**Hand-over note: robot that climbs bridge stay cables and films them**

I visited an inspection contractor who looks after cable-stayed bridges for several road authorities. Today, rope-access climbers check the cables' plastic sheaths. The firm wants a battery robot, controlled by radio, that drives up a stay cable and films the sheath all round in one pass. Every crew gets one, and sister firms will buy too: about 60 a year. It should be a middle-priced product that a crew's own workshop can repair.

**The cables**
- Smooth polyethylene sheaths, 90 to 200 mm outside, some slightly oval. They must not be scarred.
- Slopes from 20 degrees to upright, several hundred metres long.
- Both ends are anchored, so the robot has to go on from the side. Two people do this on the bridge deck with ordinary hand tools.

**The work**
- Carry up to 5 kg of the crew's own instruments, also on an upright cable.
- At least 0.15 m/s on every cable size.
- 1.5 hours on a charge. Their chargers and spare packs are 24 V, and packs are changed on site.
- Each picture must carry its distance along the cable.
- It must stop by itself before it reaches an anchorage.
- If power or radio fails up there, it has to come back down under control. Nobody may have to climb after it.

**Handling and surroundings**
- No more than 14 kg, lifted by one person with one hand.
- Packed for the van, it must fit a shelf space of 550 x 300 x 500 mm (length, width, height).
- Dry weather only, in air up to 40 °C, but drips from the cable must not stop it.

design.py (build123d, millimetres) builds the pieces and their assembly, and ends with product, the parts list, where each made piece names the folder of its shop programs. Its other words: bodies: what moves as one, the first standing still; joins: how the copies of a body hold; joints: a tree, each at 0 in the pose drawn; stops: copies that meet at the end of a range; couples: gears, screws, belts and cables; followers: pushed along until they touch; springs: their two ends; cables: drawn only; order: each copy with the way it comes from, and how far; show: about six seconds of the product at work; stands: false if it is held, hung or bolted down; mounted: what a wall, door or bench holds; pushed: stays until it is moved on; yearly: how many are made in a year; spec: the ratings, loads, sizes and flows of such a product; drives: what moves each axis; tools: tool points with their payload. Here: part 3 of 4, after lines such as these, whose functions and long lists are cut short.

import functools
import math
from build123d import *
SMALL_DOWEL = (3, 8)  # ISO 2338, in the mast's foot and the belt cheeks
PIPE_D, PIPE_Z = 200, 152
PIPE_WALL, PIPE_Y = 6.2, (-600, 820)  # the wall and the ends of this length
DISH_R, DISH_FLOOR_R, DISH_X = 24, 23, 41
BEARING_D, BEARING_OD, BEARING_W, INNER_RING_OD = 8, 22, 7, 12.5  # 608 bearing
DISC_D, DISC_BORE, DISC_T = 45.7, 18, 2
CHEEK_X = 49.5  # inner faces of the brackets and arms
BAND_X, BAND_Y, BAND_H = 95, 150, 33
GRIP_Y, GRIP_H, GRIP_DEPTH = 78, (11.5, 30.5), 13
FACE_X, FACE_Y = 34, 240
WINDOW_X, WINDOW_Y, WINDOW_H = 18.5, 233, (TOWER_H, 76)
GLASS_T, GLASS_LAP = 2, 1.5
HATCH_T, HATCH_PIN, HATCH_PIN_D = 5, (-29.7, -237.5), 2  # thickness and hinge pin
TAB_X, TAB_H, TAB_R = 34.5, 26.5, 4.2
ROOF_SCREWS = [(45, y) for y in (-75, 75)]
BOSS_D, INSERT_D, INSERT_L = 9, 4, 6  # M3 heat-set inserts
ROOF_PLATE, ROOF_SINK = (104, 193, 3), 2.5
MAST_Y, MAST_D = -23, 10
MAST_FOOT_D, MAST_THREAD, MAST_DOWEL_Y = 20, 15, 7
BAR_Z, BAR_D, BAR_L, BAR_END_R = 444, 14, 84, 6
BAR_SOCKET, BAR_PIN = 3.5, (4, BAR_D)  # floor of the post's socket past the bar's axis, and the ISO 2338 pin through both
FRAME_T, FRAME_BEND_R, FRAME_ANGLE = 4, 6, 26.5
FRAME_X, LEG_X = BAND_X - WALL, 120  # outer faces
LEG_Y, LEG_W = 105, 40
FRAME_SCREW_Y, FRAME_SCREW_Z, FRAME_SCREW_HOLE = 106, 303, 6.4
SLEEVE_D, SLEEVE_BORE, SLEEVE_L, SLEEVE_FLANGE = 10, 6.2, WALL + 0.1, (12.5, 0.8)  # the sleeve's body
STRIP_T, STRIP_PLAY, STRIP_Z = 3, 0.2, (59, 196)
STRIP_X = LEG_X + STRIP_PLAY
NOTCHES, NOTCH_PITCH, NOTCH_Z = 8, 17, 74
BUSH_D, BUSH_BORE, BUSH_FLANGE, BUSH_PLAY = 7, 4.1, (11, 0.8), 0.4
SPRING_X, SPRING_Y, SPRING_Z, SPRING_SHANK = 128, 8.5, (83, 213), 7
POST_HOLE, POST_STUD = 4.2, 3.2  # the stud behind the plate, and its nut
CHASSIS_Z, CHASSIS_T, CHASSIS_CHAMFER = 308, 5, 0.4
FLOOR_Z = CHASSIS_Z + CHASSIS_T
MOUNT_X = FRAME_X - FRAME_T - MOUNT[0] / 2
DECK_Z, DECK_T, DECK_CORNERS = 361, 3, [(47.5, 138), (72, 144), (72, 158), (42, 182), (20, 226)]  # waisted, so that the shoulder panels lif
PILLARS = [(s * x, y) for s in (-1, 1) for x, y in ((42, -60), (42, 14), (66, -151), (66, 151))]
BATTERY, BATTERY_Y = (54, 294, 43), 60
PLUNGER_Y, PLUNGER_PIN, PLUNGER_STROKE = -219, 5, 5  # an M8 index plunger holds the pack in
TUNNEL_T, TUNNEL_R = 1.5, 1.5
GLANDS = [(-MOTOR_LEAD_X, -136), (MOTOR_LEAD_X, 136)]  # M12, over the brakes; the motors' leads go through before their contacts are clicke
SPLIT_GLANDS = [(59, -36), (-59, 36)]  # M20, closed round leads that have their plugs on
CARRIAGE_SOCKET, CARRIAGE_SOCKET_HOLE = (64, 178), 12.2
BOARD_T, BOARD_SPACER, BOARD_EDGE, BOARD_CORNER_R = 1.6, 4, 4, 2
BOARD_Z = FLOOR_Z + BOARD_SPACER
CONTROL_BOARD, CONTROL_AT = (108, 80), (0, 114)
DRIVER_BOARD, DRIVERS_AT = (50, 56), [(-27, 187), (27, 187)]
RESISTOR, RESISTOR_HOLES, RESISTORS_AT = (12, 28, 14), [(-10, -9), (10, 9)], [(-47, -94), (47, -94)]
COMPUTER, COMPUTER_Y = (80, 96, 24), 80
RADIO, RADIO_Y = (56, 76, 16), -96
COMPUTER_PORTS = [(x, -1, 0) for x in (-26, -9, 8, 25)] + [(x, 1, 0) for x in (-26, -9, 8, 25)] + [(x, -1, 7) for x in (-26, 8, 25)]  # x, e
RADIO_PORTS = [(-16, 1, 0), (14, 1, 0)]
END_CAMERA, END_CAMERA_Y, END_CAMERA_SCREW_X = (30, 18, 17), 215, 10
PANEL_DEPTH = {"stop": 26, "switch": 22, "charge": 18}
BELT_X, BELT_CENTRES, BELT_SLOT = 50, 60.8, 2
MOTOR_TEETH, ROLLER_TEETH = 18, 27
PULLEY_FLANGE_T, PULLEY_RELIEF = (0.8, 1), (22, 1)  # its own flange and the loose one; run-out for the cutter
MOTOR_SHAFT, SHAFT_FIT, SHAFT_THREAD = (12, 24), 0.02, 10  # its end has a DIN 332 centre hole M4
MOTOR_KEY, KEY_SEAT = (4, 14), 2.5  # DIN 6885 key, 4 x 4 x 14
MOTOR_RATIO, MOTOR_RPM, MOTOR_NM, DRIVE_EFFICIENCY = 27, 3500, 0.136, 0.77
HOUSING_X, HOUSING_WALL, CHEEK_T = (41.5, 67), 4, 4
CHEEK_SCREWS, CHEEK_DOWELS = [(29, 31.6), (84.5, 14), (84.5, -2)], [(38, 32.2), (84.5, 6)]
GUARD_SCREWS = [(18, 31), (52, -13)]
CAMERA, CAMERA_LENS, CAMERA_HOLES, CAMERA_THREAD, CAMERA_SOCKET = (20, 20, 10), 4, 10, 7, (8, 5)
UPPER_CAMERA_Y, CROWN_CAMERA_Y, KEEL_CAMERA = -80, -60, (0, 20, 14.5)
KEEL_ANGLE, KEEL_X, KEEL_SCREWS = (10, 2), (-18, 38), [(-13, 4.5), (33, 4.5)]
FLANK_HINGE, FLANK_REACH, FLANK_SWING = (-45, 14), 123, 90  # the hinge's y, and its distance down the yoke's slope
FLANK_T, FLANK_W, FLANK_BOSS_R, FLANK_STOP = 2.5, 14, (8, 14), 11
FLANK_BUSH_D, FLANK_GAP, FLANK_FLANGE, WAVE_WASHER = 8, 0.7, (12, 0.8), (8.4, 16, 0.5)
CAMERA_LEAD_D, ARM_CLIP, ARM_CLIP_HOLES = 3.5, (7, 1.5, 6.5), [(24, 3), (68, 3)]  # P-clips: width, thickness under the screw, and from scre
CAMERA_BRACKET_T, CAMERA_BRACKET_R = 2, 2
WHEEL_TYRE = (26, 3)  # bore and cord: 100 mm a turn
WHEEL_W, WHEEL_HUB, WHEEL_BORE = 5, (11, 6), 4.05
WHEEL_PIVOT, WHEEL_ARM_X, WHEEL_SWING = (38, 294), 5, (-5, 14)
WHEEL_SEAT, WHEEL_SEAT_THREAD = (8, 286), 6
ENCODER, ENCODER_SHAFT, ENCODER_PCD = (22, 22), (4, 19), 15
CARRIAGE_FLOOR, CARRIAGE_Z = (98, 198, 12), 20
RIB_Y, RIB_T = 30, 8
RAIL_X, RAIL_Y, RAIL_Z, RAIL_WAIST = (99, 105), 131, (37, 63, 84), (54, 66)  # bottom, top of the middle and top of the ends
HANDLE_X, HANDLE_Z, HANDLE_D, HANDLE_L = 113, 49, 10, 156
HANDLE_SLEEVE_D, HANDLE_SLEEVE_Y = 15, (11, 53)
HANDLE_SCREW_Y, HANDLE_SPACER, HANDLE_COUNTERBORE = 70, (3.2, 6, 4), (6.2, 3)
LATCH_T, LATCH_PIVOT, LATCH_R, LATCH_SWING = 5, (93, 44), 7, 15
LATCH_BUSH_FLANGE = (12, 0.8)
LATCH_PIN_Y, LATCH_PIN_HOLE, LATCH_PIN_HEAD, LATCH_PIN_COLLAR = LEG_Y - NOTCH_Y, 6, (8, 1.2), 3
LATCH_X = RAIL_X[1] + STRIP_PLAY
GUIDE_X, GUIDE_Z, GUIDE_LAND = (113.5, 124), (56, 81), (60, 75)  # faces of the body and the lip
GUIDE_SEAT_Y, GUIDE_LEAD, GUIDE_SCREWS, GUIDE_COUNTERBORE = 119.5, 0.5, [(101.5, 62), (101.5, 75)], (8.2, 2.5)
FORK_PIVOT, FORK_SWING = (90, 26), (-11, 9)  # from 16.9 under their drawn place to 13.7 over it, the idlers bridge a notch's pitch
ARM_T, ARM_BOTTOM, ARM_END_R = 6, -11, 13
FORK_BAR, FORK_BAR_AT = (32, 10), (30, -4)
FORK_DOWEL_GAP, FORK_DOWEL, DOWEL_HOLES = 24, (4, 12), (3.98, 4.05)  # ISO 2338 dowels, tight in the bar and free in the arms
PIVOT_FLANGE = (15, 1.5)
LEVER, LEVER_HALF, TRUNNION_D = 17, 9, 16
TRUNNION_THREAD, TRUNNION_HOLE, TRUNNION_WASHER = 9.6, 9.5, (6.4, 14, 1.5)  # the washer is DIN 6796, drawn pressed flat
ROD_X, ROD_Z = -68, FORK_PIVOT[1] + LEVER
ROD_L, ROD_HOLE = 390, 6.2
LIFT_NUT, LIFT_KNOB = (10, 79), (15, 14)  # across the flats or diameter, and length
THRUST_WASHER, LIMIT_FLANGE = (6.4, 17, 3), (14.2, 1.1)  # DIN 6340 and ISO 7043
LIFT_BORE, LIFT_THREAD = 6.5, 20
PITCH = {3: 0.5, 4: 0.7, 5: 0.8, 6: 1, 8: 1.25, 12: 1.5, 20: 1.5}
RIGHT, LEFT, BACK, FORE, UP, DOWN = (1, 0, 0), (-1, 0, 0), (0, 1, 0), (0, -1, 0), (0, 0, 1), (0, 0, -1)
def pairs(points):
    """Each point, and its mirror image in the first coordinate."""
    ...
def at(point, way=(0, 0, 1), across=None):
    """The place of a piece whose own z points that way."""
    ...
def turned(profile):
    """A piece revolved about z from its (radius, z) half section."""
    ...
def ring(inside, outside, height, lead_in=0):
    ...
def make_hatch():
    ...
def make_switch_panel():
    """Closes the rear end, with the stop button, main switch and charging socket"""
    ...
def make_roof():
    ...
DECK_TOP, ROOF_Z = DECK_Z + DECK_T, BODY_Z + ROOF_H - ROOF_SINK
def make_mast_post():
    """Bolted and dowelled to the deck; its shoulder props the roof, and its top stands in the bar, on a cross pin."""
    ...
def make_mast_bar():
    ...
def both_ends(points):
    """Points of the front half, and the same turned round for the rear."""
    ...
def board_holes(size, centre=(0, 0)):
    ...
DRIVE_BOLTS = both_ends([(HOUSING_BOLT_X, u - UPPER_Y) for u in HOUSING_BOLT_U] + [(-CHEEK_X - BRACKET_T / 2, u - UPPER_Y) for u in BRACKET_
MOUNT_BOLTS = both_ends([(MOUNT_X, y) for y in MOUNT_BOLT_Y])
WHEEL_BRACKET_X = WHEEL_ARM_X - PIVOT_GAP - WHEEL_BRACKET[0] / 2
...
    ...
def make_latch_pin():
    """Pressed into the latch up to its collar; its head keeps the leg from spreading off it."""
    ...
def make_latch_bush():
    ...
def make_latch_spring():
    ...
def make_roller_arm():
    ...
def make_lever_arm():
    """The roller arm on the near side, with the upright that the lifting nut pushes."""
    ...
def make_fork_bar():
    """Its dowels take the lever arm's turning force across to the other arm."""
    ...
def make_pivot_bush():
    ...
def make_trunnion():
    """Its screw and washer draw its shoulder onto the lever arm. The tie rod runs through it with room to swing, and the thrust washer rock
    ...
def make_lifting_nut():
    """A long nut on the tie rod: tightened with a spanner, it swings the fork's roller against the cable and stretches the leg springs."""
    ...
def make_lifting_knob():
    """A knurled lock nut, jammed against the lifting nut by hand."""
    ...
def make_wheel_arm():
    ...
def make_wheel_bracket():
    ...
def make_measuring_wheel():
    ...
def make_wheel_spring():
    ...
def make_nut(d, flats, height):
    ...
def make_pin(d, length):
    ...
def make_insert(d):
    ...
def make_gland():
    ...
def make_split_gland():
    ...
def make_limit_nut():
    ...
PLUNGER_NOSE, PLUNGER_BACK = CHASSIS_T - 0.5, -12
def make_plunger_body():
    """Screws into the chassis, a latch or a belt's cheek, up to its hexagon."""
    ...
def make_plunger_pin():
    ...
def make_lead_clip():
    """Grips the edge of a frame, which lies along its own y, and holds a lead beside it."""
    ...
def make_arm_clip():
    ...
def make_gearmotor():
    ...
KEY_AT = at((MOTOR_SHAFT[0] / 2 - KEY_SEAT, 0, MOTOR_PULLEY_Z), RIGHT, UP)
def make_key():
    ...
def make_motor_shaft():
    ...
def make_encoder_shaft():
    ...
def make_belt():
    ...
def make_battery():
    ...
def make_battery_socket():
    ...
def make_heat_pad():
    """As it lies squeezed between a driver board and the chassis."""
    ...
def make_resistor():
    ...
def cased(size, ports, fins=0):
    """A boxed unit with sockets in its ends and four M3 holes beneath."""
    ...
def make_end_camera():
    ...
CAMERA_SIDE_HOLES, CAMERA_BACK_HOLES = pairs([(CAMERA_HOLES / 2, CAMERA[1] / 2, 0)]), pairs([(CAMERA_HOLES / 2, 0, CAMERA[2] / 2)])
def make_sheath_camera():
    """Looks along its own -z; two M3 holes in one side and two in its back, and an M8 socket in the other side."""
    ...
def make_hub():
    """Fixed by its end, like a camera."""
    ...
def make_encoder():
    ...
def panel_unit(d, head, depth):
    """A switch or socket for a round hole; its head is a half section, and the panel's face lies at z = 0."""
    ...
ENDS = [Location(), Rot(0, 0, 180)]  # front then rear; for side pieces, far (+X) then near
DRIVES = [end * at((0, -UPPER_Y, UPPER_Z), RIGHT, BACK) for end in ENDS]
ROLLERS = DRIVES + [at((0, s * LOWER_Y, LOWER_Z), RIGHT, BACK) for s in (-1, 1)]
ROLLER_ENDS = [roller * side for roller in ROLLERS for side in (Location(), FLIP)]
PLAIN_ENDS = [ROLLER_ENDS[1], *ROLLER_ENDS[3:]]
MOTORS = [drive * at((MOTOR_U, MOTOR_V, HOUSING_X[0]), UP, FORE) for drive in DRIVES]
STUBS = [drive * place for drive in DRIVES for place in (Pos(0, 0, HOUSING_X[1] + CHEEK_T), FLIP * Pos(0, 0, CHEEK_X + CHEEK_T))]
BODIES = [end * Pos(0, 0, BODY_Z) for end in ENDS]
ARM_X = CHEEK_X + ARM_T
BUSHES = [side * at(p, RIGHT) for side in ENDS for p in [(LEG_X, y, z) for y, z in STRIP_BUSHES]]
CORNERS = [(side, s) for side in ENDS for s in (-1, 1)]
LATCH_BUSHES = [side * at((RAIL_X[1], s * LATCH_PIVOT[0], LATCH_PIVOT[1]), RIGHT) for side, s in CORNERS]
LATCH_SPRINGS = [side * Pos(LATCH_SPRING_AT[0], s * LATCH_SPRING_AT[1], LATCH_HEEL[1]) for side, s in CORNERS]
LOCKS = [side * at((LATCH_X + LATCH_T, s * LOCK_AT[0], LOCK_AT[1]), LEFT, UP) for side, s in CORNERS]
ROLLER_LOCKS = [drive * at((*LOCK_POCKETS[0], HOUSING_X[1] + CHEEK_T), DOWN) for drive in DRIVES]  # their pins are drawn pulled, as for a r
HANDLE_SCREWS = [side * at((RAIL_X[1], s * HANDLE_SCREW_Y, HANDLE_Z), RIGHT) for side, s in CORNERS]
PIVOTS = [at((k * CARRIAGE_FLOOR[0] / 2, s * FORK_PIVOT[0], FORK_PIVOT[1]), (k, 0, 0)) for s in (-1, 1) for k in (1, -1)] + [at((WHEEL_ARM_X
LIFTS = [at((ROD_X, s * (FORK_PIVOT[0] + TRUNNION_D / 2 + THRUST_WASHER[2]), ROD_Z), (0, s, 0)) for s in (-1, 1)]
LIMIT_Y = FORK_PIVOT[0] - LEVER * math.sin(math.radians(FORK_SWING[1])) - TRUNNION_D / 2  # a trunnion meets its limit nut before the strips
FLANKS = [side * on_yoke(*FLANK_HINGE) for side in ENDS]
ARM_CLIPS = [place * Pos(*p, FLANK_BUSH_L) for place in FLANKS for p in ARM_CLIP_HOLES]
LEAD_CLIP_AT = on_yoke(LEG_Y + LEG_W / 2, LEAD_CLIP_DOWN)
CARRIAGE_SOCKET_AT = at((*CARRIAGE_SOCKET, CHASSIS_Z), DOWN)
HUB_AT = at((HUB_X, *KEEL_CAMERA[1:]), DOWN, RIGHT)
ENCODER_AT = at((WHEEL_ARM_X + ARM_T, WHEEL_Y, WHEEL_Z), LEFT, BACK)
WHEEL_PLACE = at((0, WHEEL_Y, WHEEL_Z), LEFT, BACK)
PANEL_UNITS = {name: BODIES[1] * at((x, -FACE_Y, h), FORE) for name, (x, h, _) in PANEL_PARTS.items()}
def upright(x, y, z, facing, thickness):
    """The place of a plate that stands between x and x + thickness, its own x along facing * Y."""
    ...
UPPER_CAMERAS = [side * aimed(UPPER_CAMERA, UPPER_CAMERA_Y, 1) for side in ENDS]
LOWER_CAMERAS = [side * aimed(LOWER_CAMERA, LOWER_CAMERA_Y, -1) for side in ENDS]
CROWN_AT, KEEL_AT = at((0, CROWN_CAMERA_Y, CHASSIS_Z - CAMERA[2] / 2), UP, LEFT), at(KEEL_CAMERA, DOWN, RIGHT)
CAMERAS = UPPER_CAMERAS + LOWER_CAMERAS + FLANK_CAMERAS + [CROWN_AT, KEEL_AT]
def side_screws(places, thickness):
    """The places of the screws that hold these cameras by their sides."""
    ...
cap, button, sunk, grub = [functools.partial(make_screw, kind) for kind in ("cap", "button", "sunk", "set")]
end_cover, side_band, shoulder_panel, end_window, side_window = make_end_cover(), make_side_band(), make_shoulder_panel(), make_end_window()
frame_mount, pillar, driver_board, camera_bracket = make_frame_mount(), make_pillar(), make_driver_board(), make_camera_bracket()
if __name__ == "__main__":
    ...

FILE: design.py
    core, tread, end_disc, roller_pulley, drive_axle, idler_axle = make_roller_core(), make_tread(), make_end_disc(), make_roller_pulley(), make_drive_axle(), make_idler_axle()
    short_spacer, long_spacer, drive_housing, belt_cheek, roller_bracket = make_short_spacer(), make_long_spacer(), make_drive_housing(), make_belt_cheek(), make_roller_bracket()
    forked_frame, frame_sleeve, strip, slide_bush = make_forked_frame(), make_frame_sleeve(), make_notched_strip(), make_slide_bush()
    upper_post, lower_post, post_nut, leg_spring = make_upper_post(), make_lower_post(), make_nut(4, 7, 2.2), make_leg_spring()
    rib, rail, latch, latch_spring, handle, handle_sleeve = make_carriage_rib(), make_carriage_rail(), make_latch(), make_latch_spring(), make_handle(), make_handle_sleeve()
    right_guide, left_guide, handle_spacer, camera_arm, arm_bush = make_right_guide(), make_left_guide(), ring(*HANDLE_SPACER), make_camera_arm(), make_arm_bush()
    split_gland, limit_nut, trunnion_washer, wave_washer = make_split_gland(), make_limit_nut(), ring(*TRUNNION_WASHER), ring(*WAVE_WASHER)
    roller_arm, lever_arm, fork_bar, pivot_bush = make_roller_arm(), make_lever_arm(), make_fork_bar(), make_pivot_bush()
    trunnion, lifting_nut, lifting_knob = make_trunnion(), make_lifting_nut(), make_lifting_knob()
    gearmotor, motor_shaft, motor_pulley, belt = make_gearmotor(), make_motor_shaft(), make_motor_pulley(), make_belt()
    motor_key, heat_pad, latch_bush, fork_dowel, thrust_washer = make_key(), make_heat_pad(), make_latch_bush(), make_pin(*FORK_DOWEL), ring(*THRUST_WASHER)
    outer_ring, inner_ring = ring(INNER_RING_OD + 0.1, BEARING_OD, BEARING_W, 0.3), ring(BEARING_D, INNER_RING_OD, BEARING_W, 0.3)
    gland, resistor, end_camera, sheath_camera, insert = make_gland(), make_resistor(), make_end_camera(), make_sheath_camera(), make_insert(3)
    stub_washer, stub_nut, idler_washer, rod_nut, board_spacer = ring(6.4, 12, 1.6), make_nut(6, 10, 3), ring(5.3, 15, 1.2), make_nut(6, 10, 5.2), ring(3.2, 6, BOARD_SPACER)
    latch_pin, small_dowel, hinge_pin, panel_nut = make_latch_pin(), make_pin(*SMALL_DOWEL), make_pin(HATCH_PIN_D, 53), make_nut(12, 14, 2.5)
    plunger_body, plunger_pin, pulley_flange, belt_guard, arm_clip = make_plunger_body(), make_plunger_pin(), make_pulley_flange(), make_belt_guard(), make_arm_clip()

    assembly = Compound(children=[
        at((0, PIPE_Y[0], PIPE_Z), BACK) * ring(PIPE_D - 2 * PIPE_WALL, PIPE_D, PIPE_Y[1] - PIPE_Y[0]),  # Stay pipe-1

        Pos(0, 0, CHASSIS_Z) * make_chassis(),  # Chassis-1

        *[side * Pos(MOUNT_X, 0, CHASSIS_Z) * frame_mount for side in ENDS],  # Frame mount
        *[Pos(*p, FLOOR_Z) * sunk(4, 16) for p in MOUNT_BOLTS],  # Mount bolt
        *[Pos(*p, FLOOR_Z) * gland for p in GLANDS],  # Gland
        *[Pos(*p, FLOOR_Z) * split_gland for p in SPLIT_GLANDS],  # Split gland
        CARRIAGE_SOCKET_AT * panel_unit(12, [(8, 0), (8, 3), (6, 3), (6, 13), (4, 13), (4, 5), (0, 5)], PANEL_DEPTH["charge"]),  # Carriage socket-1
        Pos(*CARRIAGE_SOCKET, FLOOR_Z) * panel_nut,  # Socket nut-1

        *[place * core for place in ROLLERS],  # Roller core
        *[place * tread for place in ROLLERS],  # Tread
        *[place * Pos(0, 0, SHOULDER_X) * outer_ring for place in ROLLER_ENDS],  # Outer ring
        *[place * Pos(0, 0, SHOULDER_X) * inner_ring for place in ROLLER_ENDS],  # Inner ring
        *[place * Pos(0, 0, DISH_X) * end_disc for place in PLAIN_ENDS],  # End disc
        *[place * Pos(0, 0, DISH_X) * roller_pulley for place in DRIVES],  # Roller pulley
        *[place * Pos(*p, DISH_X + DISC_T) * button(3, 6) for place in ROLLER_ENDS for p in DISC_HOLES],  # Disc screw
        *[place * drive_axle for place in DRIVES],  # Drive axle
        *[place * idler_axle for place in ROLLERS[2:]],  # Idler axle
        *[place * Pos(0, 0, BEARING_X) * short_spacer for place in PLAIN_ENDS],  # Short spacer
        *[place * Pos(0, 0, BEARING_X) * long_spacer for place in DRIVES],  # Long spacer

        *[place * Pos(0, 0, HOUSING_X[0]) * drive_housing for place in DRIVES],  # Drive housing
        *[place * Pos(0, 0, -CHEEK_X) * roller_bracket for place in DRIVES],  # Roller bracket
        *[Pos(*p, FLOOR_Z) * sunk(4, 12) for p in DRIVE_BOLTS],  # Drive bolt
        *[place * gearmotor for place in MOTORS],  # Gearmotor
        *[place * motor_shaft for place in MOTORS],  # Gearmotor shaft
        *[place * Pos(*p, HOUSING_WALL) * button(4, 10) for place in MOTORS for p in MOTOR_SCREWS],  # Motor screw
        *[place * KEY_AT * motor_key for place in MOTORS],  # Motor key
        *[place * Pos(0, 0, MOTOR_PULLEY_BACK) * motor_pulley for place in MOTORS],  # Motor pulley
        *[place * KEY_AT * Pos(0, 0, MOTOR_KEY[0] + 3) * grub(3, 3) for place in MOTORS],  # Pulley screw
        *[place * Pos(0, 0, BELT_X) * belt for place in DRIVES],  # Belt
        *[place * Pos(0, 0, MOTOR_SHAFT[1]) * pulley_flange for place in MOTORS],  # Pulley flange
        *[place * Pos(0, 0, MOTOR_SHAFT[1] + PULLEY_FLANGE_T[1]) * button(4, 8) for place in MOTORS],  # Flange screw
        *[place * Pos(*p, HOUSING_X[1] - CHEEK_DOWEL_IN) * small_dowel for place in DRIVES for p in CHEEK_DOWELS],  # Cheek dowel
        *[place * Pos(0, 0, HOUSING_X[1]) * belt_cheek for place in DRIVES],  # Belt cheek
        *[place * Pos(0, 0, HOUSING_X[1]) * belt_guard for place in DRIVES],  # Belt guard
        *[place * Pos(*p, HOUSING_X[1]) * insert for place in DRIVES for p in GUARD_SCREWS],  # Guard insert
        *[place * Pos(*p, HOUSING_X[1] + CHEEK_T) * button(3, 10) for place in DRIVES for p in GUARD_SCREWS],  # Guard screw
        *[place * Pos(*p, HOUSING_X[1] + CHEEK_T) * button(4, 12) for place in DRIVES for p in CHEEK_SCREWS],  # Cheek screw
        *[place * stub_washer for place in STUBS],  # Axle washer
        *[place * Pos(0, 0, 1.6) * stub_nut for place in STUBS],  # Axle nut

        Pos(WHEEL_BRACKET_X, WHEEL_PIVOT[0], CHASSIS_Z) * make_wheel_bracket(),  # Wheel bracket-1
        *[Pos(*p, FLOOR_Z) * sunk(4, 12) for p in WHEEL_BOLTS],  # Wheel bolt
        upright(WHEEL_ARM_X, *WHEEL_PIVOT, 1, ARM_T) * make_wheel_arm(),  # Wheel arm-1
        ENCODER_AT * make_encoder(),  # Encoder-1
        ENCODER_AT * make_encoder_shaft(),  # Encoder shaft-1
        *[ENCODER_AT * Pos(*p, ARM_T) * button(3, 10) for p in pairs([(ENCODER_PCD / 2, 0)])],  # Encoder screw
        WHEEL_PLACE * make_measuring_wheel(),  # Measuring wheel-1
        WHEEL_PLACE * Torus(sum(WHEEL_TYRE) / 2, WHEEL_TYRE[1] / 2),  # Wheel tyre-1
        WHEEL_PLACE * at((5.5, 0, (WHEEL_W + WHEEL_HUB[1]) / 2), RIGHT) * grub(3, 4),  # Wheel screw-1
        Pos(*WHEEL_SPRING_AT, WHEEL_SEAT[1]) * make_wheel_spring(),  # Wheel spring-1
        *[at((*WHEEL_SPRING_AT, z), way) * cap(3, 4) for z, way in ((CHASSIS_Z, DOWN), (WHEEL_SEAT[1], UP))],  # Spring screw

        *[side * Pos(0, UPPER_CAMERA_Y, CHASSIS_Z) * camera_bracket for side in ENDS],  # Camera bracket
        *[at((*p, CHASSIS_Z - CAMERA_BRACKET_T), DOWN) * button(3, 6) for p in BRACKET_SCREWS],  # Bracket screw
        *[place * sheath_camera for place in CAMERAS],  # Sheath camera
        *[place * button(3, 8) for place in side_screws(UPPER_CAMERAS, CAMERA_BRACKET_T)],  # Upper camera screw
        *[place * button(3, 12) for place in side_screws(LOWER_CAMERAS, RIB_T)],  # Lower camera screw
        *[Pos(*p, FLOOR_Z) * sunk(3, 10) for p in CROWN_SCREWS],  # Crown camera screw
        *[place * Pos(0, 0, FLANK_GAP) * camera_arm for place in FLANKS],  # Camera arm
        *[place * at((*p, FLANK_GAP), DOWN) * sunk(3, 8) for place in FLANKS for p in FLANK_SCREWS],  # Flank camera screw
        *[place * wave_washer for place in FLANKS],  # Wave washer
        *[place * arm_bush for place in FLANKS],  # Arm bush
        *[place * Pos(0, 0, FLANK_BUSH_L + FLANK_FLANGE[1]) * button(4, 8) for place in FLANKS],  # Arm screw
        *[place * Pos(-FLANK_STOP, 0, 0) * cap(3, 4) for place in FLANKS],  # Arm stop
        *[place * arm_clip for place in ARM_CLIPS],  # Arm clip
        *[place * Pos(0, 0, ARM_CLIP[1]) * button(3, 4) for place in ARM_CLIPS],  # Clip screw
        Pos(0, 0, 0) * make_keel_angle(),  # Keel angle-1
        *[at((*p, CARRIAGE_Z - KEEL_ANGLE[1]), DOWN) * button(3, 8) for p in KEEL_SCREWS],  # Angle screw
        HUB_AT * make_hub(),  # Hub-1
        *[place * button(3, 8) for place in side_screws([KEEL_AT, HUB_AT], KEEL_ANGLE[1])],  # Keel screw
        LEAD_CLIP_AT * make_lead_clip(),  # Lead clip-1

        Pos(0, 0, FLOOR_Z) * make_battery_tunnel(),  # Battery tunnel-1
        *[Pos(*p, FLOOR_Z + TUNNEL_T) * button(3, 6) for p in TUNNEL_SCREWS],  # Tunnel screw
        Pos(0, BATTERY_Y, FLOOR_Z) * make_battery_socket(),  # Battery socket-1
        *[Pos(*p, FLOOR_Z + 4) * button(3, 8) for p in SOCKET_SCREWS],  # Socket screw
        Pos(0, BATTERY_Y, FLOOR_Z) * make_battery(),  # Battery-1
        Pos(0, PLUNGER_Y, CHASSIS_Z) * plunger_body,  # Plunger body-1
        Pos(0, PLUNGER_Y, CHASSIS_Z) * plunger_pin,  # Plunger pin-1
        *[Pos(*p, FLOOR_Z) * resistor for p in RESISTORS_AT],  # Braking resistor
        *[Pos(*p, FLOOR_Z + 2) * button(3, 6) for p in RESISTOR_SCREWS],  # Resistor screw
        *[Pos(*p, FLOOR_Z) * board_spacer for p in BOARD_SCREWS],  # Board spacer
        *[Pos(*p, FLOOR_Z) * heat_pad for p in DRIVERS_AT],  # Heat pad
        Pos(*CONTROL_AT, BOARD_Z) * make_control_board(),  # Control board-1
        *[Pos(*p, BOARD_Z) * driver_board for p in DRIVERS_AT],  # Driver board
        *[Pos(*p, BOARD_Z + BOARD_T) * button(3, 10) for p in BOARD_SCREWS],  # Board screw
        *[Pos(*p, FLOOR_Z) * pillar for p in PILLARS],  # Pillar
        *[at((*p, CHASSIS_Z), DOWN) * sunk(4, 12) for p in PILLARS],  # Pillar bolt
        Pos(0, 0, DECK_Z) * make_deck(),  # Deck-1
        *[Pos(*p, DECK_TOP) * button(4, 12) for p in PILLARS],  # Deck screw
        Pos(0, COMPUTER_Y, DECK_TOP) * cased(COMPUTER, COMPUTER_PORTS, 9),  # Video computer-1
        Pos(0, RADIO_Y, DECK_TOP) * cased(RADIO, RADIO_PORTS),  # Radio-1
        *[end * Pos(0, -END_CAMERA_Y, DECK_TOP) * end_camera for end in ENDS],  # End camera
        *[at((*p, DECK_Z), DOWN) * button(3, 8) for p in COMPUTER_SCREWS + RADIO_SCREWS + END_CAMERA_SCREWS],  # Unit screw
        Pos(0, MAST_Y, DECK_TOP) * make_mast_post(),  # Mast post-1
        at((0, MAST_Y, DECK_Z), DOWN) * button(6, 16),  # Mast bolt-1
        at((0, MAST_Y, BAR_Z), BACK, DOWN) * make_mast_bar(),  # Mast bar-1
        at((-BAR_D / 2, MAST_Y, BAR_Z), RIGHT) * make_pin(*BAR_PIN),  # Mast pin-1
        Pos(0, MAST_Y + MAST_DOWEL_Y, DECK_Z) * small_dowel,  # Mast dowel-1

        *[place * end_cover for place in BODIES],  # End cover
        *[place * at((0, GLASS_T - WINDOW_Y, sum(WINDOW_H) / 2), FORE, RIGHT) * end_window for place in BODIES],  # End window
        *[at((*p, FLOOR_Z), DOWN) * insert for p in COVER_SCREWS],  # Cover insert
        *[place * at((TAB_X, HATCH_T - FACE_Y, TAB_H), FORE) * insert for place in BODIES],  # Door insert
        *[at((*p, CHASSIS_Z), DOWN) * button(3, 10) for p in COVER_SCREWS],  # Cover screw
        BODIES[0] * make_hatch(),  # Hatch-1
        BODIES[1] * make_switch_panel(),  # Switch panel-1
        *[place * Pos(*HATCH_PIN, 0.5) * hinge_pin for place in BODIES],  # Hinge pin
        *[place * at((TAB_X, -FACE_Y, TAB_H), FORE) * button(3, 10) for place in BODIES],  # Door screw
        PANEL_UNITS["stop"] * panel_unit(16, [(9.5, 0), (9.5, 3), (6, 3), (6, 8), (12, 8), (12, 15, 4), (0, 16)], PANEL_DEPTH["stop"]),  # Stop button-1
        PANEL_UNITS["switch"] * panel_unit(12, [(7.5, 0), (7.5, 2), (4.5, 2), (4.5, 4.5, 1), (0, 4.5)], PANEL_DEPTH["switch"]),  # Main switch-1
        PANEL_UNITS["charge"] * panel_unit(12, [(7.5, 0), (7.5, 2), (6, 2), (6, 7), (4.5, 7), (4.5, 1), (0, 1)], PANEL_DEPTH["charge"]),  # Charging socket-1
        PANEL_UNITS["stop"] * Pos(0, 0, -HATCH_T - 3) * make_nut(16, 19, 3),  # Stop nut-1
        *[PANEL_UNITS[name] * Pos(0, 0, -HATCH_T - 2.5) * panel_nut for name in ("switch", "charge")],  # Panel nut
        *[place * side_band for place in BODIES],  # Side band
        *[place * upright(BAND_X - GRIP_DEPTH - GLASS_T, 0, sum(GRIP_H) / 2, 1, GLASS_T) * side_window for place in BODIES],  # Side window
        *[place * shoulder_panel for place in BODIES],  # Shoulder panel
        *[at((*p, FLOOR_Z), DOWN) * insert for p in PANEL_SCREWS],  # Foot insert
        *[Pos(*p, ROOF_Z) * insert for p in both_ends(ROOF_SCREWS)],  # Roof insert
        *[at((*p, CHASSIS_Z), DOWN) * button(3, 10) for p in PANEL_SCREWS],  # Foot screw
        Pos(0, 0, ROOF_Z) * make_roof(),  # Roof-1
        *[Pos(*p, ROOF_Z + ROOF_PLATE[2]) * sunk(3, 8) for p in both_ends(ROOF_SCREWS)],  # Roof screw

        *[side * forked_frame for side in ENDS],  # Forked frame
        *[side * at((FRAME_X, s * FRAME_SCREW_Y, FRAME_SCREW_Z), RIGHT) * frame_sleeve for side in ENDS for s in (-1, 1)],  # Frame sleeve
        *[side * at((FRAME_X + SLEEVE_L + SLEEVE_FLANGE[1], s * FRAME_SCREW_Y, FRAME_SCREW_Z), RIGHT) * button(6, 20) for side in ENDS for s in (-1, 1)],  # Frame screw
        *[side * upright(STRIP_X, s * LEG_Y, 0, s, STRIP_T) * strip for side, s in CORNERS],  # Notched strip
        *[place * slide_bush for place in BUSHES],  # Slide bush
        *[place * Pos(0, 0, BUSH_L + BUSH_FLANGE[1]) * button(4, 8) for place in BUSHES],  # Strip screw
        *[side * at((LEG_X, y, SPRING_Z[1]), RIGHT, BACK) * upper_post for side in ENDS for y in SPRING_YS],  # Upper post
        *[side * at((STRIP_X + STRIP_T, y, SPRING_Z[0]), RIGHT, BACK) * lower_post for side in ENDS for y in SPRING_YS],  # Lower post
        *[side * at((LEG_X - FRAME_T, y, SPRING_Z[1]), LEFT, UP) * post_nut for side in ENDS for y in SPRING_YS],  # Upper nut
        *[side * at((STRIP_X, y, SPRING_Z[0]), LEFT, UP) * post_nut for side in ENDS for y in SPRING_YS],  # Lower nut
        *[side * at((SPRING_X, y, SPRING_Z[0] - HOOK), UP, BACK) * leg_spring for side in ENDS for y in SPRING_YS],  # Leg spring

        Pos(0, 0, CARRIAGE_Z) * make_carriage_floor(),  # Carriage floor-1
        *[side * at((0, s * RIB_Y + RIB_T / 2, 0), FORE, RIGHT) * rib for side in ENDS for s in (-1, 1)],  # Carriage rib
        *[at((*p, CARRIAGE_Z), DOWN) * button(4, 20) for p in RIB_BOLTS],  # Rib bolt
        *[side * upright(RAIL_X[0], 0, 0, 1, RAIL_T) * rail for side in ENDS],  # Carriage rail
        *[side * at((RAIL_X[1], *p), RIGHT) * sunk(4, 12) for side in ENDS for p in RAIL_SUNK],  # Rail screw
        *[side * at((HANDLE_X, 0, HANDLE_Z), BACK, RIGHT) * handle for side in ENDS],  # Handle
        *[side * at((HANDLE_X, HANDLE_SLEEVE_Y[0], HANDLE_Z), BACK) * handle_sleeve for side in ENDS],  # Handle sleeve
        *[place * handle_spacer for place in HANDLE_SCREWS],  # Handle spacer
        *[place * Pos(0, 0, HANDLE_X + HANDLE_D / 2 - HANDLE_COUNTERBORE[1] - RAIL_X[1]) * cap(3, 16) for place in HANDLE_SCREWS],  # Handle screw
        *[side * left_guide for side in ENDS],  # Left guide
        *[side * right_guide for side in ENDS],  # Right guide
        *[side * at((GUIDE_X[0] - GUIDE_COUNTERBORE[1], s * y, z), RIGHT) * button(4, 12) for side, s in CORNERS for y, z in GUIDE_SCREWS],  # Guide screw
        *[side * upright(LATCH_X, 0, 0, s, LATCH_T) * latch for side, s in CORNERS],  # Latch
        *[side * at((LATCH_X, s * LATCH_PIN_Y, NOTCH_Z), RIGHT) * latch_pin for side, s in CORNERS],  # Latch pin
        *[place * latch_bush for place in LATCH_BUSHES],  # Latch bush
        *[place * Pos(0, 0, LATCH_BUSH_L + LATCH_BUSH_FLANGE[1]) * button(4, 12) for place in LATCH_BUSHES],  # Latch screw
        *[place * latch_spring for place in LATCH_SPRINGS],  # Latch spring
        *[place * plunger_body for place in LOCKS + ROLLER_LOCKS],  # Lock body
        *[place * plunger_pin for place in LOCKS + [lock * Pos(0, 0, -PLUNGER_STROKE) for lock in ROLLER_LOCKS]],  # Lock pin
        *[upright(CHEEK_X, s * FORK_PIVOT[0], FORK_PIVOT[1], s, ARM_T) * roller_arm for s in (-1, 1)],  # Roller arm
        *[upright(-ARM_X, s * FORK_PIVOT[0], FORK_PIVOT[1], s, ARM_T) * lever_arm for s in (-1, 1)],  # Lever arm
        *[Pos(0, s * (FORK_PIVOT[0] + FORK_BAR_AT[0]), FORK_PIVOT[1] + FORK_BAR_AT[1]) * fork_bar for s in (-1, 1)],  # Fork bar
        *[at((k * ARM_X, s * (FORK_PIVOT[0] + u), FORK_PIVOT[1] + v), (-k, 0, 0)) * fork_dowel for s in (-1, 1) for k in (1, -1) for u, v in FORK_DOWELS],  # Fork dowel
        *[at((k * ARM_X, s * (FORK_PIVOT[0] + u), FORK_PIVOT[1] + v), (k, 0, 0)) * button(5, 16) for s in (-1, 1) for k in (1, -1) for u, v in FORK_SCREWS],  # Fork screw
        *[place * Pos(0, 0, ARM_X) * idler_washer for place in ROLLER_ENDS[4:]],  # Idler washer
        *[place * Pos(0, 0, ARM_X + 1.2) * button(5, 10) for place in ROLLER_ENDS[4:]],  # Idler screw
        *[place * pivot_bush for place in PIVOTS],  # Pivot bush
        *[place * Pos(0, 0, PIVOT_L + PIVOT_FLANGE[1]) * button(6, 20) for place in PIVOTS],  # Pivot screw
        *[at((-ARM_X, s * FORK_PIVOT[0], ROD_Z), LEFT, FORE) * trunnion for s in (-1, 1)],  # Trunnion
        *[at((-CHEEK_X, s * FORK_PIVOT[0], ROD_Z), RIGHT) * trunnion_washer for s in (-1, 1)],  # Trunnion washer
        *[at((TRUNNION_WASHER[2] - CHEEK_X, s * FORK_PIVOT[0], ROD_Z), RIGHT) * button(6, 10) for s in (-1, 1)],  # Trunnion screw
        at((ROD_X, ROD_L / 2, ROD_Z), BACK) * turned([(0, 0), (3, 0), (3, -ROD_L), (0, -ROD_L)]),  # Tie rod-1
        *[at((ROD_X, RIB_Y + s * RIB_T / 2, ROD_Z), (0, s, 0)) * rod_nut for s in (-1, 1)],  # Rod nut
        *[at((ROD_X, s * LIMIT_Y, ROD_Z), (0, -s, 0)) * limit_nut for s in (-1, 1)],  # Limit nut
        *[place * Pos(0, 0, -THRUST_WASHER[2]) * thrust_washer for place in LIFTS],  # Thrust washer
        *[place * lifting_nut for place in LIFTS],  # Lifting nut
        *[place * Pos(0, 0, LIFT_NUT[1]) * lifting_knob for place in LIFTS],  # Lifting knob
    ])


# ================================================================ Product

def n(name, *numbers):
    """Copies by their numbers."""
    return [f"{name}-{k}" for k in numbers]


def lot(name, size, which=1):
    """The first, second, ... lot of so many copies."""
    return n(name, *range((which - 1) * size + 1, which * size + 1))


def put(copies, way=None, travel=30, **more):
    return {"put": [copies] if isinstance(copies, str) else copies, **({"from": way, "travel": travel} if way else {}), **more}


def aside(name, steps):
    return {"group": name, "steps": steps}


def thread(d, start, end, male=False, pitch=None):
    return {"male": male, "d": d, "pitch": pitch or PITCH[d], "from": start, "to": end}


def made(name, material, finish, **more):
    return name, {"folder": name.lower().replace(" ", "_"), "material": material, "finish": finish, **more}


def unit(name, finish, material, grams, **more):
    return {"bought": name, "finish": finish, "material": material, "grams": grams, **more}


def point(place, local=(0, 0, 0)):
    return list((place * Pos(*local)).position)


ALU, SHEET_ALU = "aluminium 6061-T6", "aluminium 5052-H32"
STAINLESS, FREE_CUTTING, BRONZE = "stainless steel 304", "stainless steel 303", "phosphor bronze"
TOUGH_STEEL, FLAKE = "alloy steel 42CrMo4", "#2a2b2d zinc flake"
WHITE, GREY, DARK, BLACK, BRIGHT = "#dcdcda paint", "#a9abad paint", "#47484a anodised aluminium", "#222325 anodised aluminium", "aluminium"
GEARMOTOR = "brushless motor 24 V 50 W with Hall sensors, power-on holding brake 0.2 N m and 42 mm planetary head 27:1, 12 mm shaft on two ball bearings for 500 N"
PLUNGER = "index plunger M8 with spring and knob, 5 mm pin, stainless"
LOCK = "index plunger M8 with spring, knob and rest position, 5 mm pin, stainless"  # pulled and given a quarter turn, it stays out
SHAFT_ENCODER = "shaft encoder 5 V, 500 lines, 22 mm, sealed"
ROLLER_NM, ROLLER_SPEED = round(MOTOR_NM * MOTOR_RATIO * ROLLER_TEETH / MOTOR_TEETH * DRIVE_EFFICIENCY, 1), round(MOTOR_RPM * 6 / MOTOR_RATIO * MOTOR_TEETH / ROLLER_TEETH)
SCREWS = {  # screws and nuts are stainless, but for the doors' and the trunnions', which are class 10.9 (12 N m on a trunnion); all but the doors' are set with thread locker
    "ISO7380 M3x4": ["Clip screw"],
    "ISO7380 M3x6": ["Disc screw", "Bracket screw", "Tunnel screw", "Resistor screw"],
    "ISO7380 M3x8": ["Upper camera screw", "Socket screw", "Unit screw", "Angle screw", "Keel screw"],
    "ISO7380 M3x10": ["Encoder screw", "Board screw", "Cover screw", "Guard screw", "Foot screw"],
    "ISO7380 M3x12": ["Lower camera screw"],
    "ISO7380 M4x8": ["Strip screw", "Arm screw", "Flange screw"],
    "ISO7380 M4x10": ["Motor screw"],
    "ISO7380 M4x12": ["Cheek screw", "Deck screw", "Latch screw", "Guide screw"],
    "ISO7380 M4x20": ["Rib bolt"],
    "ISO7380 M5x10": ["Idler screw"],
    "ISO7380 M5x16": ["Fork screw"],
    "ISO7380 M6x16": ["Mast bolt"],
    "ISO7380 M6x20": ["Frame screw", "Pivot screw"],
    "ISO10642 M3x8": ["Roof screw", "Flank camera screw"],
    "ISO10642 M3x10": ["Crown camera screw"],
    "ISO10642 M4x12": ["Drive bolt", "Wheel bolt", "Pillar bolt", "Rail screw"],
    "ISO10642 M4x16": ["Mount bolt"],
    "ISO4762 M3x4": ["Spring screw", "Arm stop"],
    "ISO4762 M3x16": ["Handle screw"],
    "ISO4026 M3x3": ["Pulley screw"],
    "ISO4026 M3x4": ["Wheel screw"],
    "DIN137 M8": ["Wave washer"],
    "ISO7089 M6": ["Axle washer"],
    "ISO4035 M4": ["Upper nut", "Lower nut"],
    "ISO4035 M6": ["Axle nut"],
    "ISO4032 M6": ["Rod nut"],
    f"ROD M6x{ROD_L}": ["Tie rod"],
    "ISO2338 4x12": ["Fork dowel"],
    "ISO2338 4x14": ["Mast pin"],
    "ISO2338 3x8": ["Cheek dowel", "Mast dowel"],
    "BEARING 608": ["Outer ring", "Inner ring"],  # with lip seals on both sides
}

SIDE_THREADS = [thread(3, (x, y, z), (x, y - CAMERA_THREAD, z)) for x, y, z in CAMERA_SIDE_HOLES]

PIECES = dict([
    made("End cover", "PA12", WHITE),
    made("Side band", "PA12", WHITE),
    made("Shoulder panel", "PA12", GREY),
    made("Hatch", "PA12", WHITE),
    made("Switch panel", "PA12", WHITE),
    made("End window", "acrylic", "black plastic"),  # both windows are smoked sheet, which the cameras and lamps see through
    made("Side window", "acrylic", "black plastic"),
    made("Roof", ALU, DARK),
    made("Mast post", ALU, BRIGHT, threads=[thread(6, (0, 0, 0), (0, 0, MAST_THREAD))]),
    made("Mast bar", ALU, BRIGHT),
    made("Chassis", ALU, BLACK),
    made("Frame mount", ALU, BLACK),
    made("Deck", ALU, BRIGHT),
    made("Pillar", ALU, BRIGHT),
    made("Battery tunnel", SHEET_ALU, BRIGHT),
    made("Camera bracket", SHEET_ALU, BLACK),
    made("Camera arm", ALU, BLACK),
    made("Arm bush", BRONZE, "bronze"),
    made("Keel angle", ALU, BLACK),
    made("Control board", "FR4", "green plastic"),
    made("Driver board", "FR4", "green plastic"),
    made("Roller core", ALU, BRIGHT),
    made("Tread", "rubber NR", "black rubber"),
    made("End disc", ALU, BRIGHT),
    made("Roller pulley", ALU, BRIGHT),
    made("Drive axle", TOUGH_STEEL, "nickel"),
    made("Idler axle", FREE_CUTTING, "stainless steel"),
    made("Short spacer", ALU, BRIGHT),
    made("Long spacer", ALU, BRIGHT),

    made("Drive housing", ALU, BLACK),
    made("Belt cheek", ALU, BLACK),
    made("Roller bracket", ALU, DARK),
    made("Wheel bracket", ALU, BLACK),
    made("Wheel arm", ALU, BLACK),
    made("Measuring wheel", ALU, BLACK),
    made("Wheel spring", STAINLESS, "stainless steel"),
    made("Forked frame", SHEET_ALU, DARK, threads=[thread(4, (LEG_X, y, z), (LEG_X - FRAME_T, y, z)) for y, z in STRIP_BUSHES]
         + [thread(d, point(place), point(place, (0, 0, -FRAME_T))) for place, d in YOKE_THREADS]),
    made("Frame sleeve", FREE_CUTTING, "stainless steel"),
    made("Slide bush", BRONZE, "nickel"),
    made("Leg spring", "spring steel", "zinc steel"),
    made("Notched strip", STAINLESS, "#77787a stainless steel"),
    made("Upper post", FREE_CUTTING, "stainless steel", threads=[thread(4, (0, 0, 1 - FRAME_T), (0, 0, -FRAME_T - POST_STUD), True)]),
    made("Lower post", FREE_CUTTING, "stainless steel", threads=[thread(4, (0, 0, 1 - STRIP_T), (0, 0, -STRIP_T - POST_STUD), True)]),
    made("Carriage floor", ALU, BLACK),
    made("Carriage rib", ALU, BLACK),
    made("Carriage rail", ALU, DARK),
    made("Latch", STAINLESS, "#2a2b2d paint"),
    made("Latch spring", STAINLESS, "stainless steel"),
    made("Left guide", "PA12", "black plastic"),
    made("Right guide", "PA12", "black plastic"),
    made("Handle", ALU, BRIGHT),
    made("Handle sleeve", ALU, BRIGHT),
    made("Roller arm", ALU, BLACK),
    made("Lever arm", "wear steel 450 HB", FLAKE),
    made("Fork bar", ALU, BLACK),
    made("Pivot bush", BRONZE, "bronze"),
    made("Trunnion", TOUGH_STEEL, FLAKE),
    made("Lifting nut", "brass C360", "nickel", threads=[thread(6, (0, 0, LIFT_NUT[1] - LIFT_THREAD), (0, 0, LIFT_NUT[1]))]),
    made("Lifting knob", ALU, BLACK, threads=[thread(6, (0, 0, 0), (0, 0, LIFT_KNOB[1]))]),
    made("Latch pin", FREE_CUTTING, "stainless steel"),
    made("Latch bush", BRONZE, "nickel"),
    made("Motor pulley", ALU, BRIGHT),
    made("Pulley flange", ALU, BRIGHT),
    made("Belt guard", "PA12", "black plastic"),
]) | {name: {"bought": size, "finish": "stainless steel"} for size, names in SCREWS.items() for name in names} | {
    name: {"bought": f"INSERT M3x{INSERT_L}"} for name in ("Cover insert", "Door insert", "Foot insert", "Roof insert", "Guard insert")} | {
    "Stay pipe": unit("HDPE stay pipe 200 x 6.2", "#2c2d30 plastic", "HDPE", 5100, prop=True),
    "Gland": {"bought": "GLAND M12", "finish": "black plastic"},
    "Split gland": unit("split cable gland M20 x 1.5 with a split insert for four leads", "black plastic", "PA6", 14, threads=[thread(20, (0, 0, 0), (0, 0, -8), True)]),
    "Gearmotor": unit(GEARMOTOR, "black paint", "steel", 790, threads=[thread(4, (*p, 0), (*p, -8)) for p in MOTOR_HOLES]),
    "Gearmotor shaft": unit(GEARMOTOR, "steel", "steel", 33, threads=[thread(4, (0, 0, MOTOR_SHAFT[1]), (0, 0, MOTOR_SHAFT[1] - SHAFT_THREAD))]),
    "Motor key": unit("parallel key DIN 6885 A 4 x 4 x 14", "steel", "steel C45", 1.7),
    "Belt": unit("timing belt HTD 235-5M-15, high-torque grade", "black rubber", "rubber CR", 14),
    "Trunnion screw": {"bought": "ISO7380 M6x10", "finish": FLAKE},
    "Door screw": {"bought": "ISO7380 M3x10", "finish": FLAKE},
    "Trunnion washer": unit("conical spring washer DIN 6796, 6.4 x 14 x 1.5", FLAKE, "spring steel", 1.4),
    "Limit nut": unit("prevailing-torque flange nut ISO 7043 M6", "stainless steel", STAINLESS, 3.5, threads=[thread(6, (0, 0, 0), (0, 0, 7.3))]),
    "Handle spacer": unit("aluminium spacer 6 x 3.2 x 4", "aluminium", "aluminium", 0.2),
    "Plunger body": unit(PLUNGER, "blackened steel", STAINLESS, 6, threads=[thread(8, (0, 0, 0), (0, 0, PLUNGER_NOSE), True)]),
    "Plunger pin": unit(PLUNGER, "black plastic", STAINLESS, 6),
    "Lock body": unit(LOCK, "blackened steel", STAINLESS, 6, threads=[thread(8, (0, 0, 0), (0, 0, PLUNGER_NOSE), True)]),
    "Lock pin": unit(LOCK, "black plastic", STAINLESS, 6),
    "Lead clip": unit("edge clip for 4 mm sheet, with a steel spring and an eye for a 5 mm lead", "black plastic", "PA6", 2),
    "Arm clip": unit("P-clip for a 3.5 mm lead", "black plastic", "PA6", 0.2),
    "Idler washer": unit("washer ISO 7093 M5", "stainless steel", STAINLESS, 1.5),
    "Thrust washer": unit("hardened washer DIN 6340, 6.4 x 17 x 3", FLAKE, "steel C45", 4.6),
    "Heat pad": unit("self-adhesive thermal gap pad, 3 W/mK", "grey rubber", "silicone", 3),
    "Hinge pin": unit("pin 2 x 53, stainless", "stainless steel", STAINLESS, 1.3),
    "Board spacer": unit("nylon spacer 6 x 3.2 x 4", "white plastic", "PA6", 0.1),
    "Encoder": unit(SHAFT_ENCODER, "black paint", "aluminium", 25, threads=[thread(3, (*p, 0), (*p, -6)) for p in pairs([(ENCODER_PCD / 2, 0)])]),
    "Encoder shaft": unit(SHAFT_ENCODER, "steel", "steel", 2.5),
    "Wheel tyre": unit("O-ring 24 x 3, NBR", "black rubber", "rubber NBR", 0.8),
    "Sheath camera": unit("USB camera 1920 x 1080, 5 V 1.5 W, fisheye with ring light, IP67", "black paint", "aluminium", 14,
        threads=SIDE_THREADS + [thread(3, (x, y, z), (x, y, z - CAMERA_THREAD)) for x, y, z in CAMERA_BACK_HOLES]),
    "Hub": unit("self-powered USB hub 24 V, 0.5 A an outlet, potted, with three M8 leads and a coiled 8-pole M12 lead moulded on", "black plastic", "PA6", 45, threads=SIDE_THREADS),
    "Carriage socket": unit("panel socket M12, 8 poles, 2 A, keyed, with USB lead and supply pair, IP67", "black plastic", "brass", 14, threads=[thread(12, (0, 0, 0), (0, 0, -10), True, 1)]),
    "End camera": unit("USB camera with time-of-flight range sensor, 5 V 1.5 W", "black paint", "aluminium", 22,
        threads=[thread(3, (*p, 0), (*p, 7)) for p in pairs([(END_CAMERA_SCREW_X, 0)])]),
    "Video computer": unit("fanless video computer 24 V 10 W, eight USB ports, Ethernet and a serial port", "black paint", "aluminium", 240,
        threads=[thread(3, (*p, 0), (*p, 7)) for p in board_holes(COMPUTER)]),
    "Radio": unit("video and control radio 2.4 GHz, 12 V 5 W, aerials built in", "dark grey plastic", "aluminium", 90,
        threads=[thread(3, (*p, 0), (*p, 7)) for p in board_holes(RADIO)]),
    "Battery": unit("lithium-ion battery pack 24 V 10 Ah with protection board and thermistor", "blue plastic", "ABS", 1350),
    "Battery socket": unit("blind-mate battery socket, 2 poles, 30 A", "black plastic", "PA6", 14),
    "Braking resistor": unit("aluminium-cased resistor 4.7 ohm 25 W", "gold", "aluminium", 16),
    "Stop button": unit("emergency stop button 16 mm, 1 NC + 1 NO, 24 V 1 A, IP65", "red plastic", "PA6", 16, threads=[thread(16, (0, 0, 0), (0, 0, -10), True, 1)]),
    "Main switch": unit("latching push switch 12 mm, 30 V 3 A, IP65", "black plastic", "PA6", 10, threads=[thread(12, (0, 0, 0), (0, 0, -10), True, 1)]),
    "Charging socket": unit("charging socket 12 mm, 2 poles, 5 A, IP65", "nickel", "brass", 9, threads=[thread(12, (0, 0, 0), (0, 0, -10), True, 1)]),
    "Stop nut": unit("panel nut M16 x 1", "nickel", "brass", 3, threads=[thread(16, (0, 0, 0), (0, 0, 3), pitch=1)]),
    **{name: unit("panel nut M12 x 1", "nickel", "brass", 1.5, threads=[thread(12, (0, 0, 0), (0, 0, 2.5), pitch=1)]) for name in ("Panel nut", "Socket nut")},
}

END_NAMES, SIDE_NAMES = ("front", "rear"), ("far", "near")
ROLLER_NAMES = ("front roller", "rear roller", "front idler", "rear idler")
PLAIN = {1: [1], 2: [2], 3: [3, 4], 4: [5, 6]}  # each roller's end discs and short spacers
LEG_NAMES = ("far front", "far rear", "near rear", "near front")
LEG_WAYS = (-1, 1, 1, -1)  # along Y
STRIP_JOINTS = ["spring travel"] + [f"{leg} strip" for leg in LEG_NAMES[1:]]  # the other three strips follow the carriage's pins


def roller_body(k):
    return n("Roller core", k) + n("Tread", k) + lot("Outer ring", 2, k) + n("End disc", *PLAIN[k]) + lot("Disc screw", 6, k) + (n("Roller pulley", k) if k < 3 else [])


def fork_body(k):
    single = [f"{name}-{k}" for name in ("Roller arm", "Lever arm", "Fork bar", "Idler axle", "Trunnion", "Trunnion washer", "Trunnion screw")]
    several = [lot("Fork screw", 4, k), lot("Fork dowel", 4, k), lot("Idler washer", 2, k), lot("Idler screw", 2, k), lot("Inner ring", 2, k + 2), n("Short spacer", *PLAIN[k + 2])]
    return sum(several, single)


def roller_steps(k):
    """Builds roller k on its axle."""
    way, back = (LEFT, RIGHT) if k == 2 else (RIGHT, LEFT)
    ends = [n("End disc", j) + n("Short spacer", j) for j in PLAIN[k]]
    first, second = [n("Roller pulley", k) + n("Long spacer", k), *ends] if k < 3 else ends
    return aside(f"roller {k}", [
        put(f"Roller core-{k}"), put(f"Tread-{k}", in_place="poured"),  # the rubber is pressed and cured round the core
        put([f"Outer ring-{2 * k}", f"Inner ring-{2 * k}"], back),
        put(f"Drive axle-{k}" if k < 3 else f"Idler axle-{k - 2}", way, 140), put([f"Outer ring-{2 * k - 1}", f"Inner ring-{2 * k - 1}"], way, 50),
        put(first, way, 50), put(lot("Disc screw", 3, 2 * k - 1), way), put(second, back, 40), put(lot("Disc screw", 3, 2 * k), back)])


def drive_steps(k):
    belt_side, near = (RIGHT, LEFT) if k == 1 else (LEFT, RIGHT)
    return [
        aside(f"motor {k}", [
            put([f"Gearmotor-{k}", f"Gearmotor shaft-{k}"]), put(f"Motor key-{k}", DOWN),
            put(f"Drive housing-{k}", belt_side), put(lot("Motor screw", 3, k), belt_side), put(lot("Cheek dowel", 2, k), belt_side),
            put(f"Motor pulley-{k}", belt_side), put(f"Pulley screw-{k}", DOWN)]),
        # The motor goes up with its lead through the gland, and the bracket's slot passes the lead as the bracket slides over the brake
        put([f"@motor {k}"], DOWN, 60), put(lot("Drive bolt", 2, 2 * k - 1), UP), put(f"Roller bracket-{k}", near, 50), put(lot("Drive bolt", 2, 2 * k), UP),
        roller_steps(k), put([f"@roller {k}"], belt_side, 160),
        # With the motor 1 mm in, the belt slides on slack. Once cheek and axle nuts are tight, the motor is drawn back in its slots and tightened again
        put(f"Belt-{k}", belt_side), put(f"Pulley flange-{k}", belt_side), put(f"Flange screw-{k}", belt_side),
        aside(f"guard {k}", [put(f"Belt guard-{k}"), put(lot("Guard insert", 2, k), belt_side), put(f"Belt cheek-{k}", belt_side), put(lot("Guard screw", 2, k), belt_side)]),
        put([f"@guard {k}"], belt_side), put(lot("Cheek screw", 3, k), belt_side),
        put(f"Axle washer-{2 * k - 1}", belt_side), put(f"Axle nut-{2 * k - 1}", belt_side), put(f"Axle washer-{2 * k}", near), put(f"Axle nut-{2 * k}", near),
        put([f"Lock body-{k + 4}", f"Lock pin-{k + 4}"], belt_side)]


def camera_steps(k):
    out, inward = (BACK, FORE) if k == 1 else (FORE, BACK)
    return [
        aside(f"camera {k}", [put(f"Camera bracket-{k}"), put(f"Sheath camera-{k}", inward), put(lot("Upper camera screw", 2, k), out)]),
        put([f"@camera {k}"], DOWN), put(lot("Bracket screw", 2, k), DOWN)]


def side_steps(k):
    """Forked frame and side band of the far (1) or near (2) side."""
    out, inward = (RIGHT, LEFT) if k == 1 else (LEFT, RIGHT)
    inside, outside = [[round(s * v, 4) for v in Plane(FLANKS[k - 1]).z_dir] for s in (1, -1)]
    return [
        aside(f"flank {k}", [put(f"Camera arm-{k}"), put(f"Sheath camera-{4 + k}", inside), put(lot("Flank camera screw", 2, k), outside),
                             put(lot("Arm clip", 2, k), inside), put(lot("Clip screw", 2, k), inside)]),
        aside(f"frame {k}", [
            put(f"Forked frame-{k}"), put(f"Arm stop-{k}", inside), put(f"Wave washer-{k}", inside),
            put([f"@flank {k}"], inside), put(f"Arm bush-{k}", inside), put(f"Arm screw-{k}", inside),
            put(lot("Notched strip", 2, k), out), put(lot("Slide bush", 4, k), out), put(lot("Strip screw", 4, k), out),
            put(lot("Upper post", 4, k) + lot("Lower post", 4, k), out), put(lot("Upper nut", 4, k) + lot("Lower nut", 4, k), inward),
            put(lot("Leg spring", 4, k), out)]),  # each is stretched with a hook, to go over its posts' heads
        put([f"@frame {k}"], out), aside(f"band {k}", [put(f"Side band-{k}"), put(f"Side window-{k}", out)]), put([f"@band {k}"], out, 40),
        put(lot("Frame sleeve", 2, k), out), put(lot("Frame screw", 2, k), out)]


def cover_steps(k):
    out, inward = (FORE, BACK) if k == 1 else (BACK, FORE)
    leaf = [put("Battery-1", out, 320), put(["Plunger body-1", "Plunger pin-1"], DOWN, 20), put("Hatch-1", out)] if k == 1 else [
        aside("switches", [put("Switch panel-1"), put(["Stop button-1", "Main switch-1", "Charging socket-1"], out, 40), put(["Stop nut-1", *lot("Panel nut", 2)], inward)]),
        put(["@switches"], out, 40)]
    return [
        aside(f"cover {k}", [put(f"End cover-{k}"), put(f"End window-{k}", inward, 160), put(lot("Cover insert", 4, k), DOWN), put(f"Door insert-{k}", out)]),
        put([f"@cover {k}"], UP, 150), put(lot("Cover screw", 4, k), DOWN), *leaf, put(f"Hinge pin-{k}", DOWN, 60), put(f"Door screw-{k}", out)]


def panel_steps(k):
    """The shoulder panels go in after the end covers, from above: they come out again for the fuse and the plugs."""
    return [
        aside(f"panel {k}", [put(f"Shoulder panel-{k}"), put(lot("Foot insert", 2, k), DOWN), put(lot("Roof insert", 2, k), UP)]),
        put([f"@panel {k}"], UP, 100), put(lot("Foot screw", 2, k), DOWN)]


def rail_steps(k):
    out, along = (RIGHT, BACK) if k == 1 else (LEFT, FORE)
    return [
        put(f"Carriage rail-{k}", out), put(lot("Rail screw", 4, k), out), put([f"Left guide-{k}", f"Right guide-{k}"], out), put(lot("Guide screw", 4, k), out),
        put(lot("Latch spring", 2, k), DOWN, 40),
        *[step for j in (2 * k - 1, 2 * k) for step in (aside(f"latch {j}", [put(f"Latch-{j}"), put(f"Latch pin-{j}", out)]), put([f"@latch {j}"], out))],
        put(lot("Latch bush", 2, k), out), put(lot("Latch screw", 2, k), out), *[put([f"Lock body-{j}", f"Lock pin-{j}"], out) for j in (2 * k - 1, 2 * k)],
        aside(f"handle {k}", [put(f"Handle-{k}"), put(f"Handle sleeve-{k}", along, 80)]),
        put(lot("Handle spacer", 2, k), out), put([f"@handle {k}"], out), put(lot("Handle screw", 2, k), out)]


def fork_steps(k):
    out, far, near = FORE if k == 1 else BACK, 2 * k - 1, 2 * k
    return [
        aside(f"lever {k}", [put(f"Lever arm-{k}"), put(f"Trunnion-{k}", LEFT), put(f"Trunnion washer-{k}", RIGHT), put(f"Trunnion screw-{k}", RIGHT)]), roller_steps(k + 2),
        aside(f"fork {k}", [
            put(f"Fork bar-{k}"), put(lot("Fork dowel", 2, far), RIGHT), put(lot("Fork dowel", 2, near), LEFT),
            put([f"@lever {k}"], LEFT), put(lot("Fork screw", 2, near), LEFT), put([f"@roller {k + 2}"], RIGHT),
            put(f"Roller arm-{k}", RIGHT), put(lot("Fork screw", 2, far), RIGHT),
            put(f"Idler washer-{far}", RIGHT), put(f"Idler screw-{far}", RIGHT), put(f"Idler washer-{near}", LEFT), put(f"Idler screw-{near}", LEFT)]),
        put(f"Limit nut-{k}", out, 130), put([f"@fork {k}"], out, 130),
        put(f"Pivot bush-{far}", RIGHT), put(f"Pivot screw-{far}", RIGHT), put(f"Pivot bush-{near}", LEFT), put(f"Pivot screw-{near}", LEFT),
        put(f"Thrust washer-{k}", out, 110), put(f"Lifting nut-{k}", out, 110), put(f"Lifting knob-{k}", out)]


BODY_STEPS = [
    put("Chassis-1"), put(lot("Gland", 2) + lot("Split gland", 2), UP), put("Carriage socket-1", DOWN), put("Socket nut-1", UP),
    put(lot("Pillar", 8), UP), put(lot("Pillar bolt", 8), DOWN), put("Spring screw-1", DOWN), put("Sheath camera-7", DOWN), put(lot("Crown camera screw", 2), UP),
    *drive_steps(1), *drive_steps(2), put("Frame mount-1", RIGHT), put("Frame mount-2", LEFT), put(lot("Mount bolt", 8), UP), *camera_steps(1), *camera_steps(2),
    aside("wheel", [
        put("Wheel arm-1"), put("Spring screw-2", UP), put(["Encoder-1", "Encoder shaft-1"], RIGHT), put(lot("Encoder screw", 2), LEFT),
        put("Measuring wheel-1", LEFT), put("Wheel screw-1", BACK), put("Wheel tyre-1", in_place="opened"),  # stretched over the rim
        put("Wheel bracket-1", LEFT), put("Pivot bush-5", RIGHT), put("Pivot screw-5", RIGHT), put("Wheel spring-1", UP)]),
    put(["@wheel"], DOWN), put(lot("Wheel bolt", 2), UP),
    put("Battery socket-1", UP), put(lot("Socket screw", 2), UP), put("Battery tunnel-1", UP, 50), put(lot("Tunnel screw", 4), UP),
    put(lot("Braking resistor", 2), UP), put(lot("Resistor screw", 4), UP),
    put(lot("Board spacer", 12) + lot("Heat pad", 2), UP), put(["Control board-1", *lot("Driver board", 2)], UP), put(lot("Board screw", 12), UP),
    aside("post", [put("Mast post-1"), put("Mast dowel-1", DOWN)]),
    aside("deck", [put("Deck-1"), put(["@post"], UP), put(["Video computer-1", "Radio-1", *lot("End camera", 2)], UP), put([*lot("Unit screw", 12), "Mast bolt-1"], DOWN)]),
    put(["@deck"], UP), put(lot("Deck screw", 8), UP),
    *side_steps(1), *side_steps(2), put("Lead clip-1", BACK), *cover_steps(1), *cover_steps(2), *panel_steps(1), *panel_steps(2),
    put("Roof-1", UP, 60), put(lot("Roof screw", 4), UP), put("Mast bar-1", UP), put("Mast pin-1", RIGHT),
]
ORDER = [
    put("Carriage floor-1"), put(lot("Carriage rib", 4), UP), put(lot("Rib bolt", 8), DOWN),
    put(n("Sheath camera", 3, 4), UP, 60), put(lot("Lower camera screw", 2, 1), FORE), put(lot("Lower camera screw", 2, 2), BACK),
    aside("keel", [put("Keel angle-1"), put(["Sheath camera-8", "Hub-1"], BACK), put(lot("Keel screw", 4), FORE)]), put(["@keel"], DOWN), put(lot("Angle screw", 2), DOWN),
    put("Rod nut-1", UP), put("Tie rod-1", BACK, 400), put("Rod nut-2", BACK, 170), *rail_steps(1), *rail_steps(2), *fork_steps(1), *fork_steps(2),
    aside("body", BODY_STEPS),
    # On site the pipe stands still: the body is set on it, and the carriage is pushed up the legs, whose feet and ramps swing its latches aside
    put("Stay pipe-1", UP, 60),
    put(["@body"], UP, 200),
]


def lift_turns(swing):
    """Degrees at the lifting nut for a fork's swing."""
    return round(360 * LEVER * math.sin(math.radians(swing)) / PITCH[6])


LIFT_TURNS = [lift_turns(swing) for swing in FORK_SWING]
UNLOCKED = {f"{end} lock": LIFT_TURNS[0] - 360 for end in END_NAMES}
SLACK = UNLOCKED | {f"{end} lift": LIFT_TURNS[0] for end in END_NAMES}
LOCKS_OUT = {f"{leg} lock pin": PLUNGER_STROKE for leg in LEG_NAMES}
UNLATCHED = LOCKS_OUT | {f"{leg} latch": 12 for leg in LEG_NAMES}  # as far as the teeth swing them
ARMS_DOWN = {f"{side} camera arm": FLANK_SWING for side in SIDE_NAMES}
TRAVEL = (0, 1100)
HATCH_OPEN = {"hatch screw": 7200, "hatch": 90}


def hinge(name, on, where, axis=RIGHT, **more):
    return {"name": name, "type": "hinge", "on": on, "moves": name, "at": where, "axis": axis, **more}
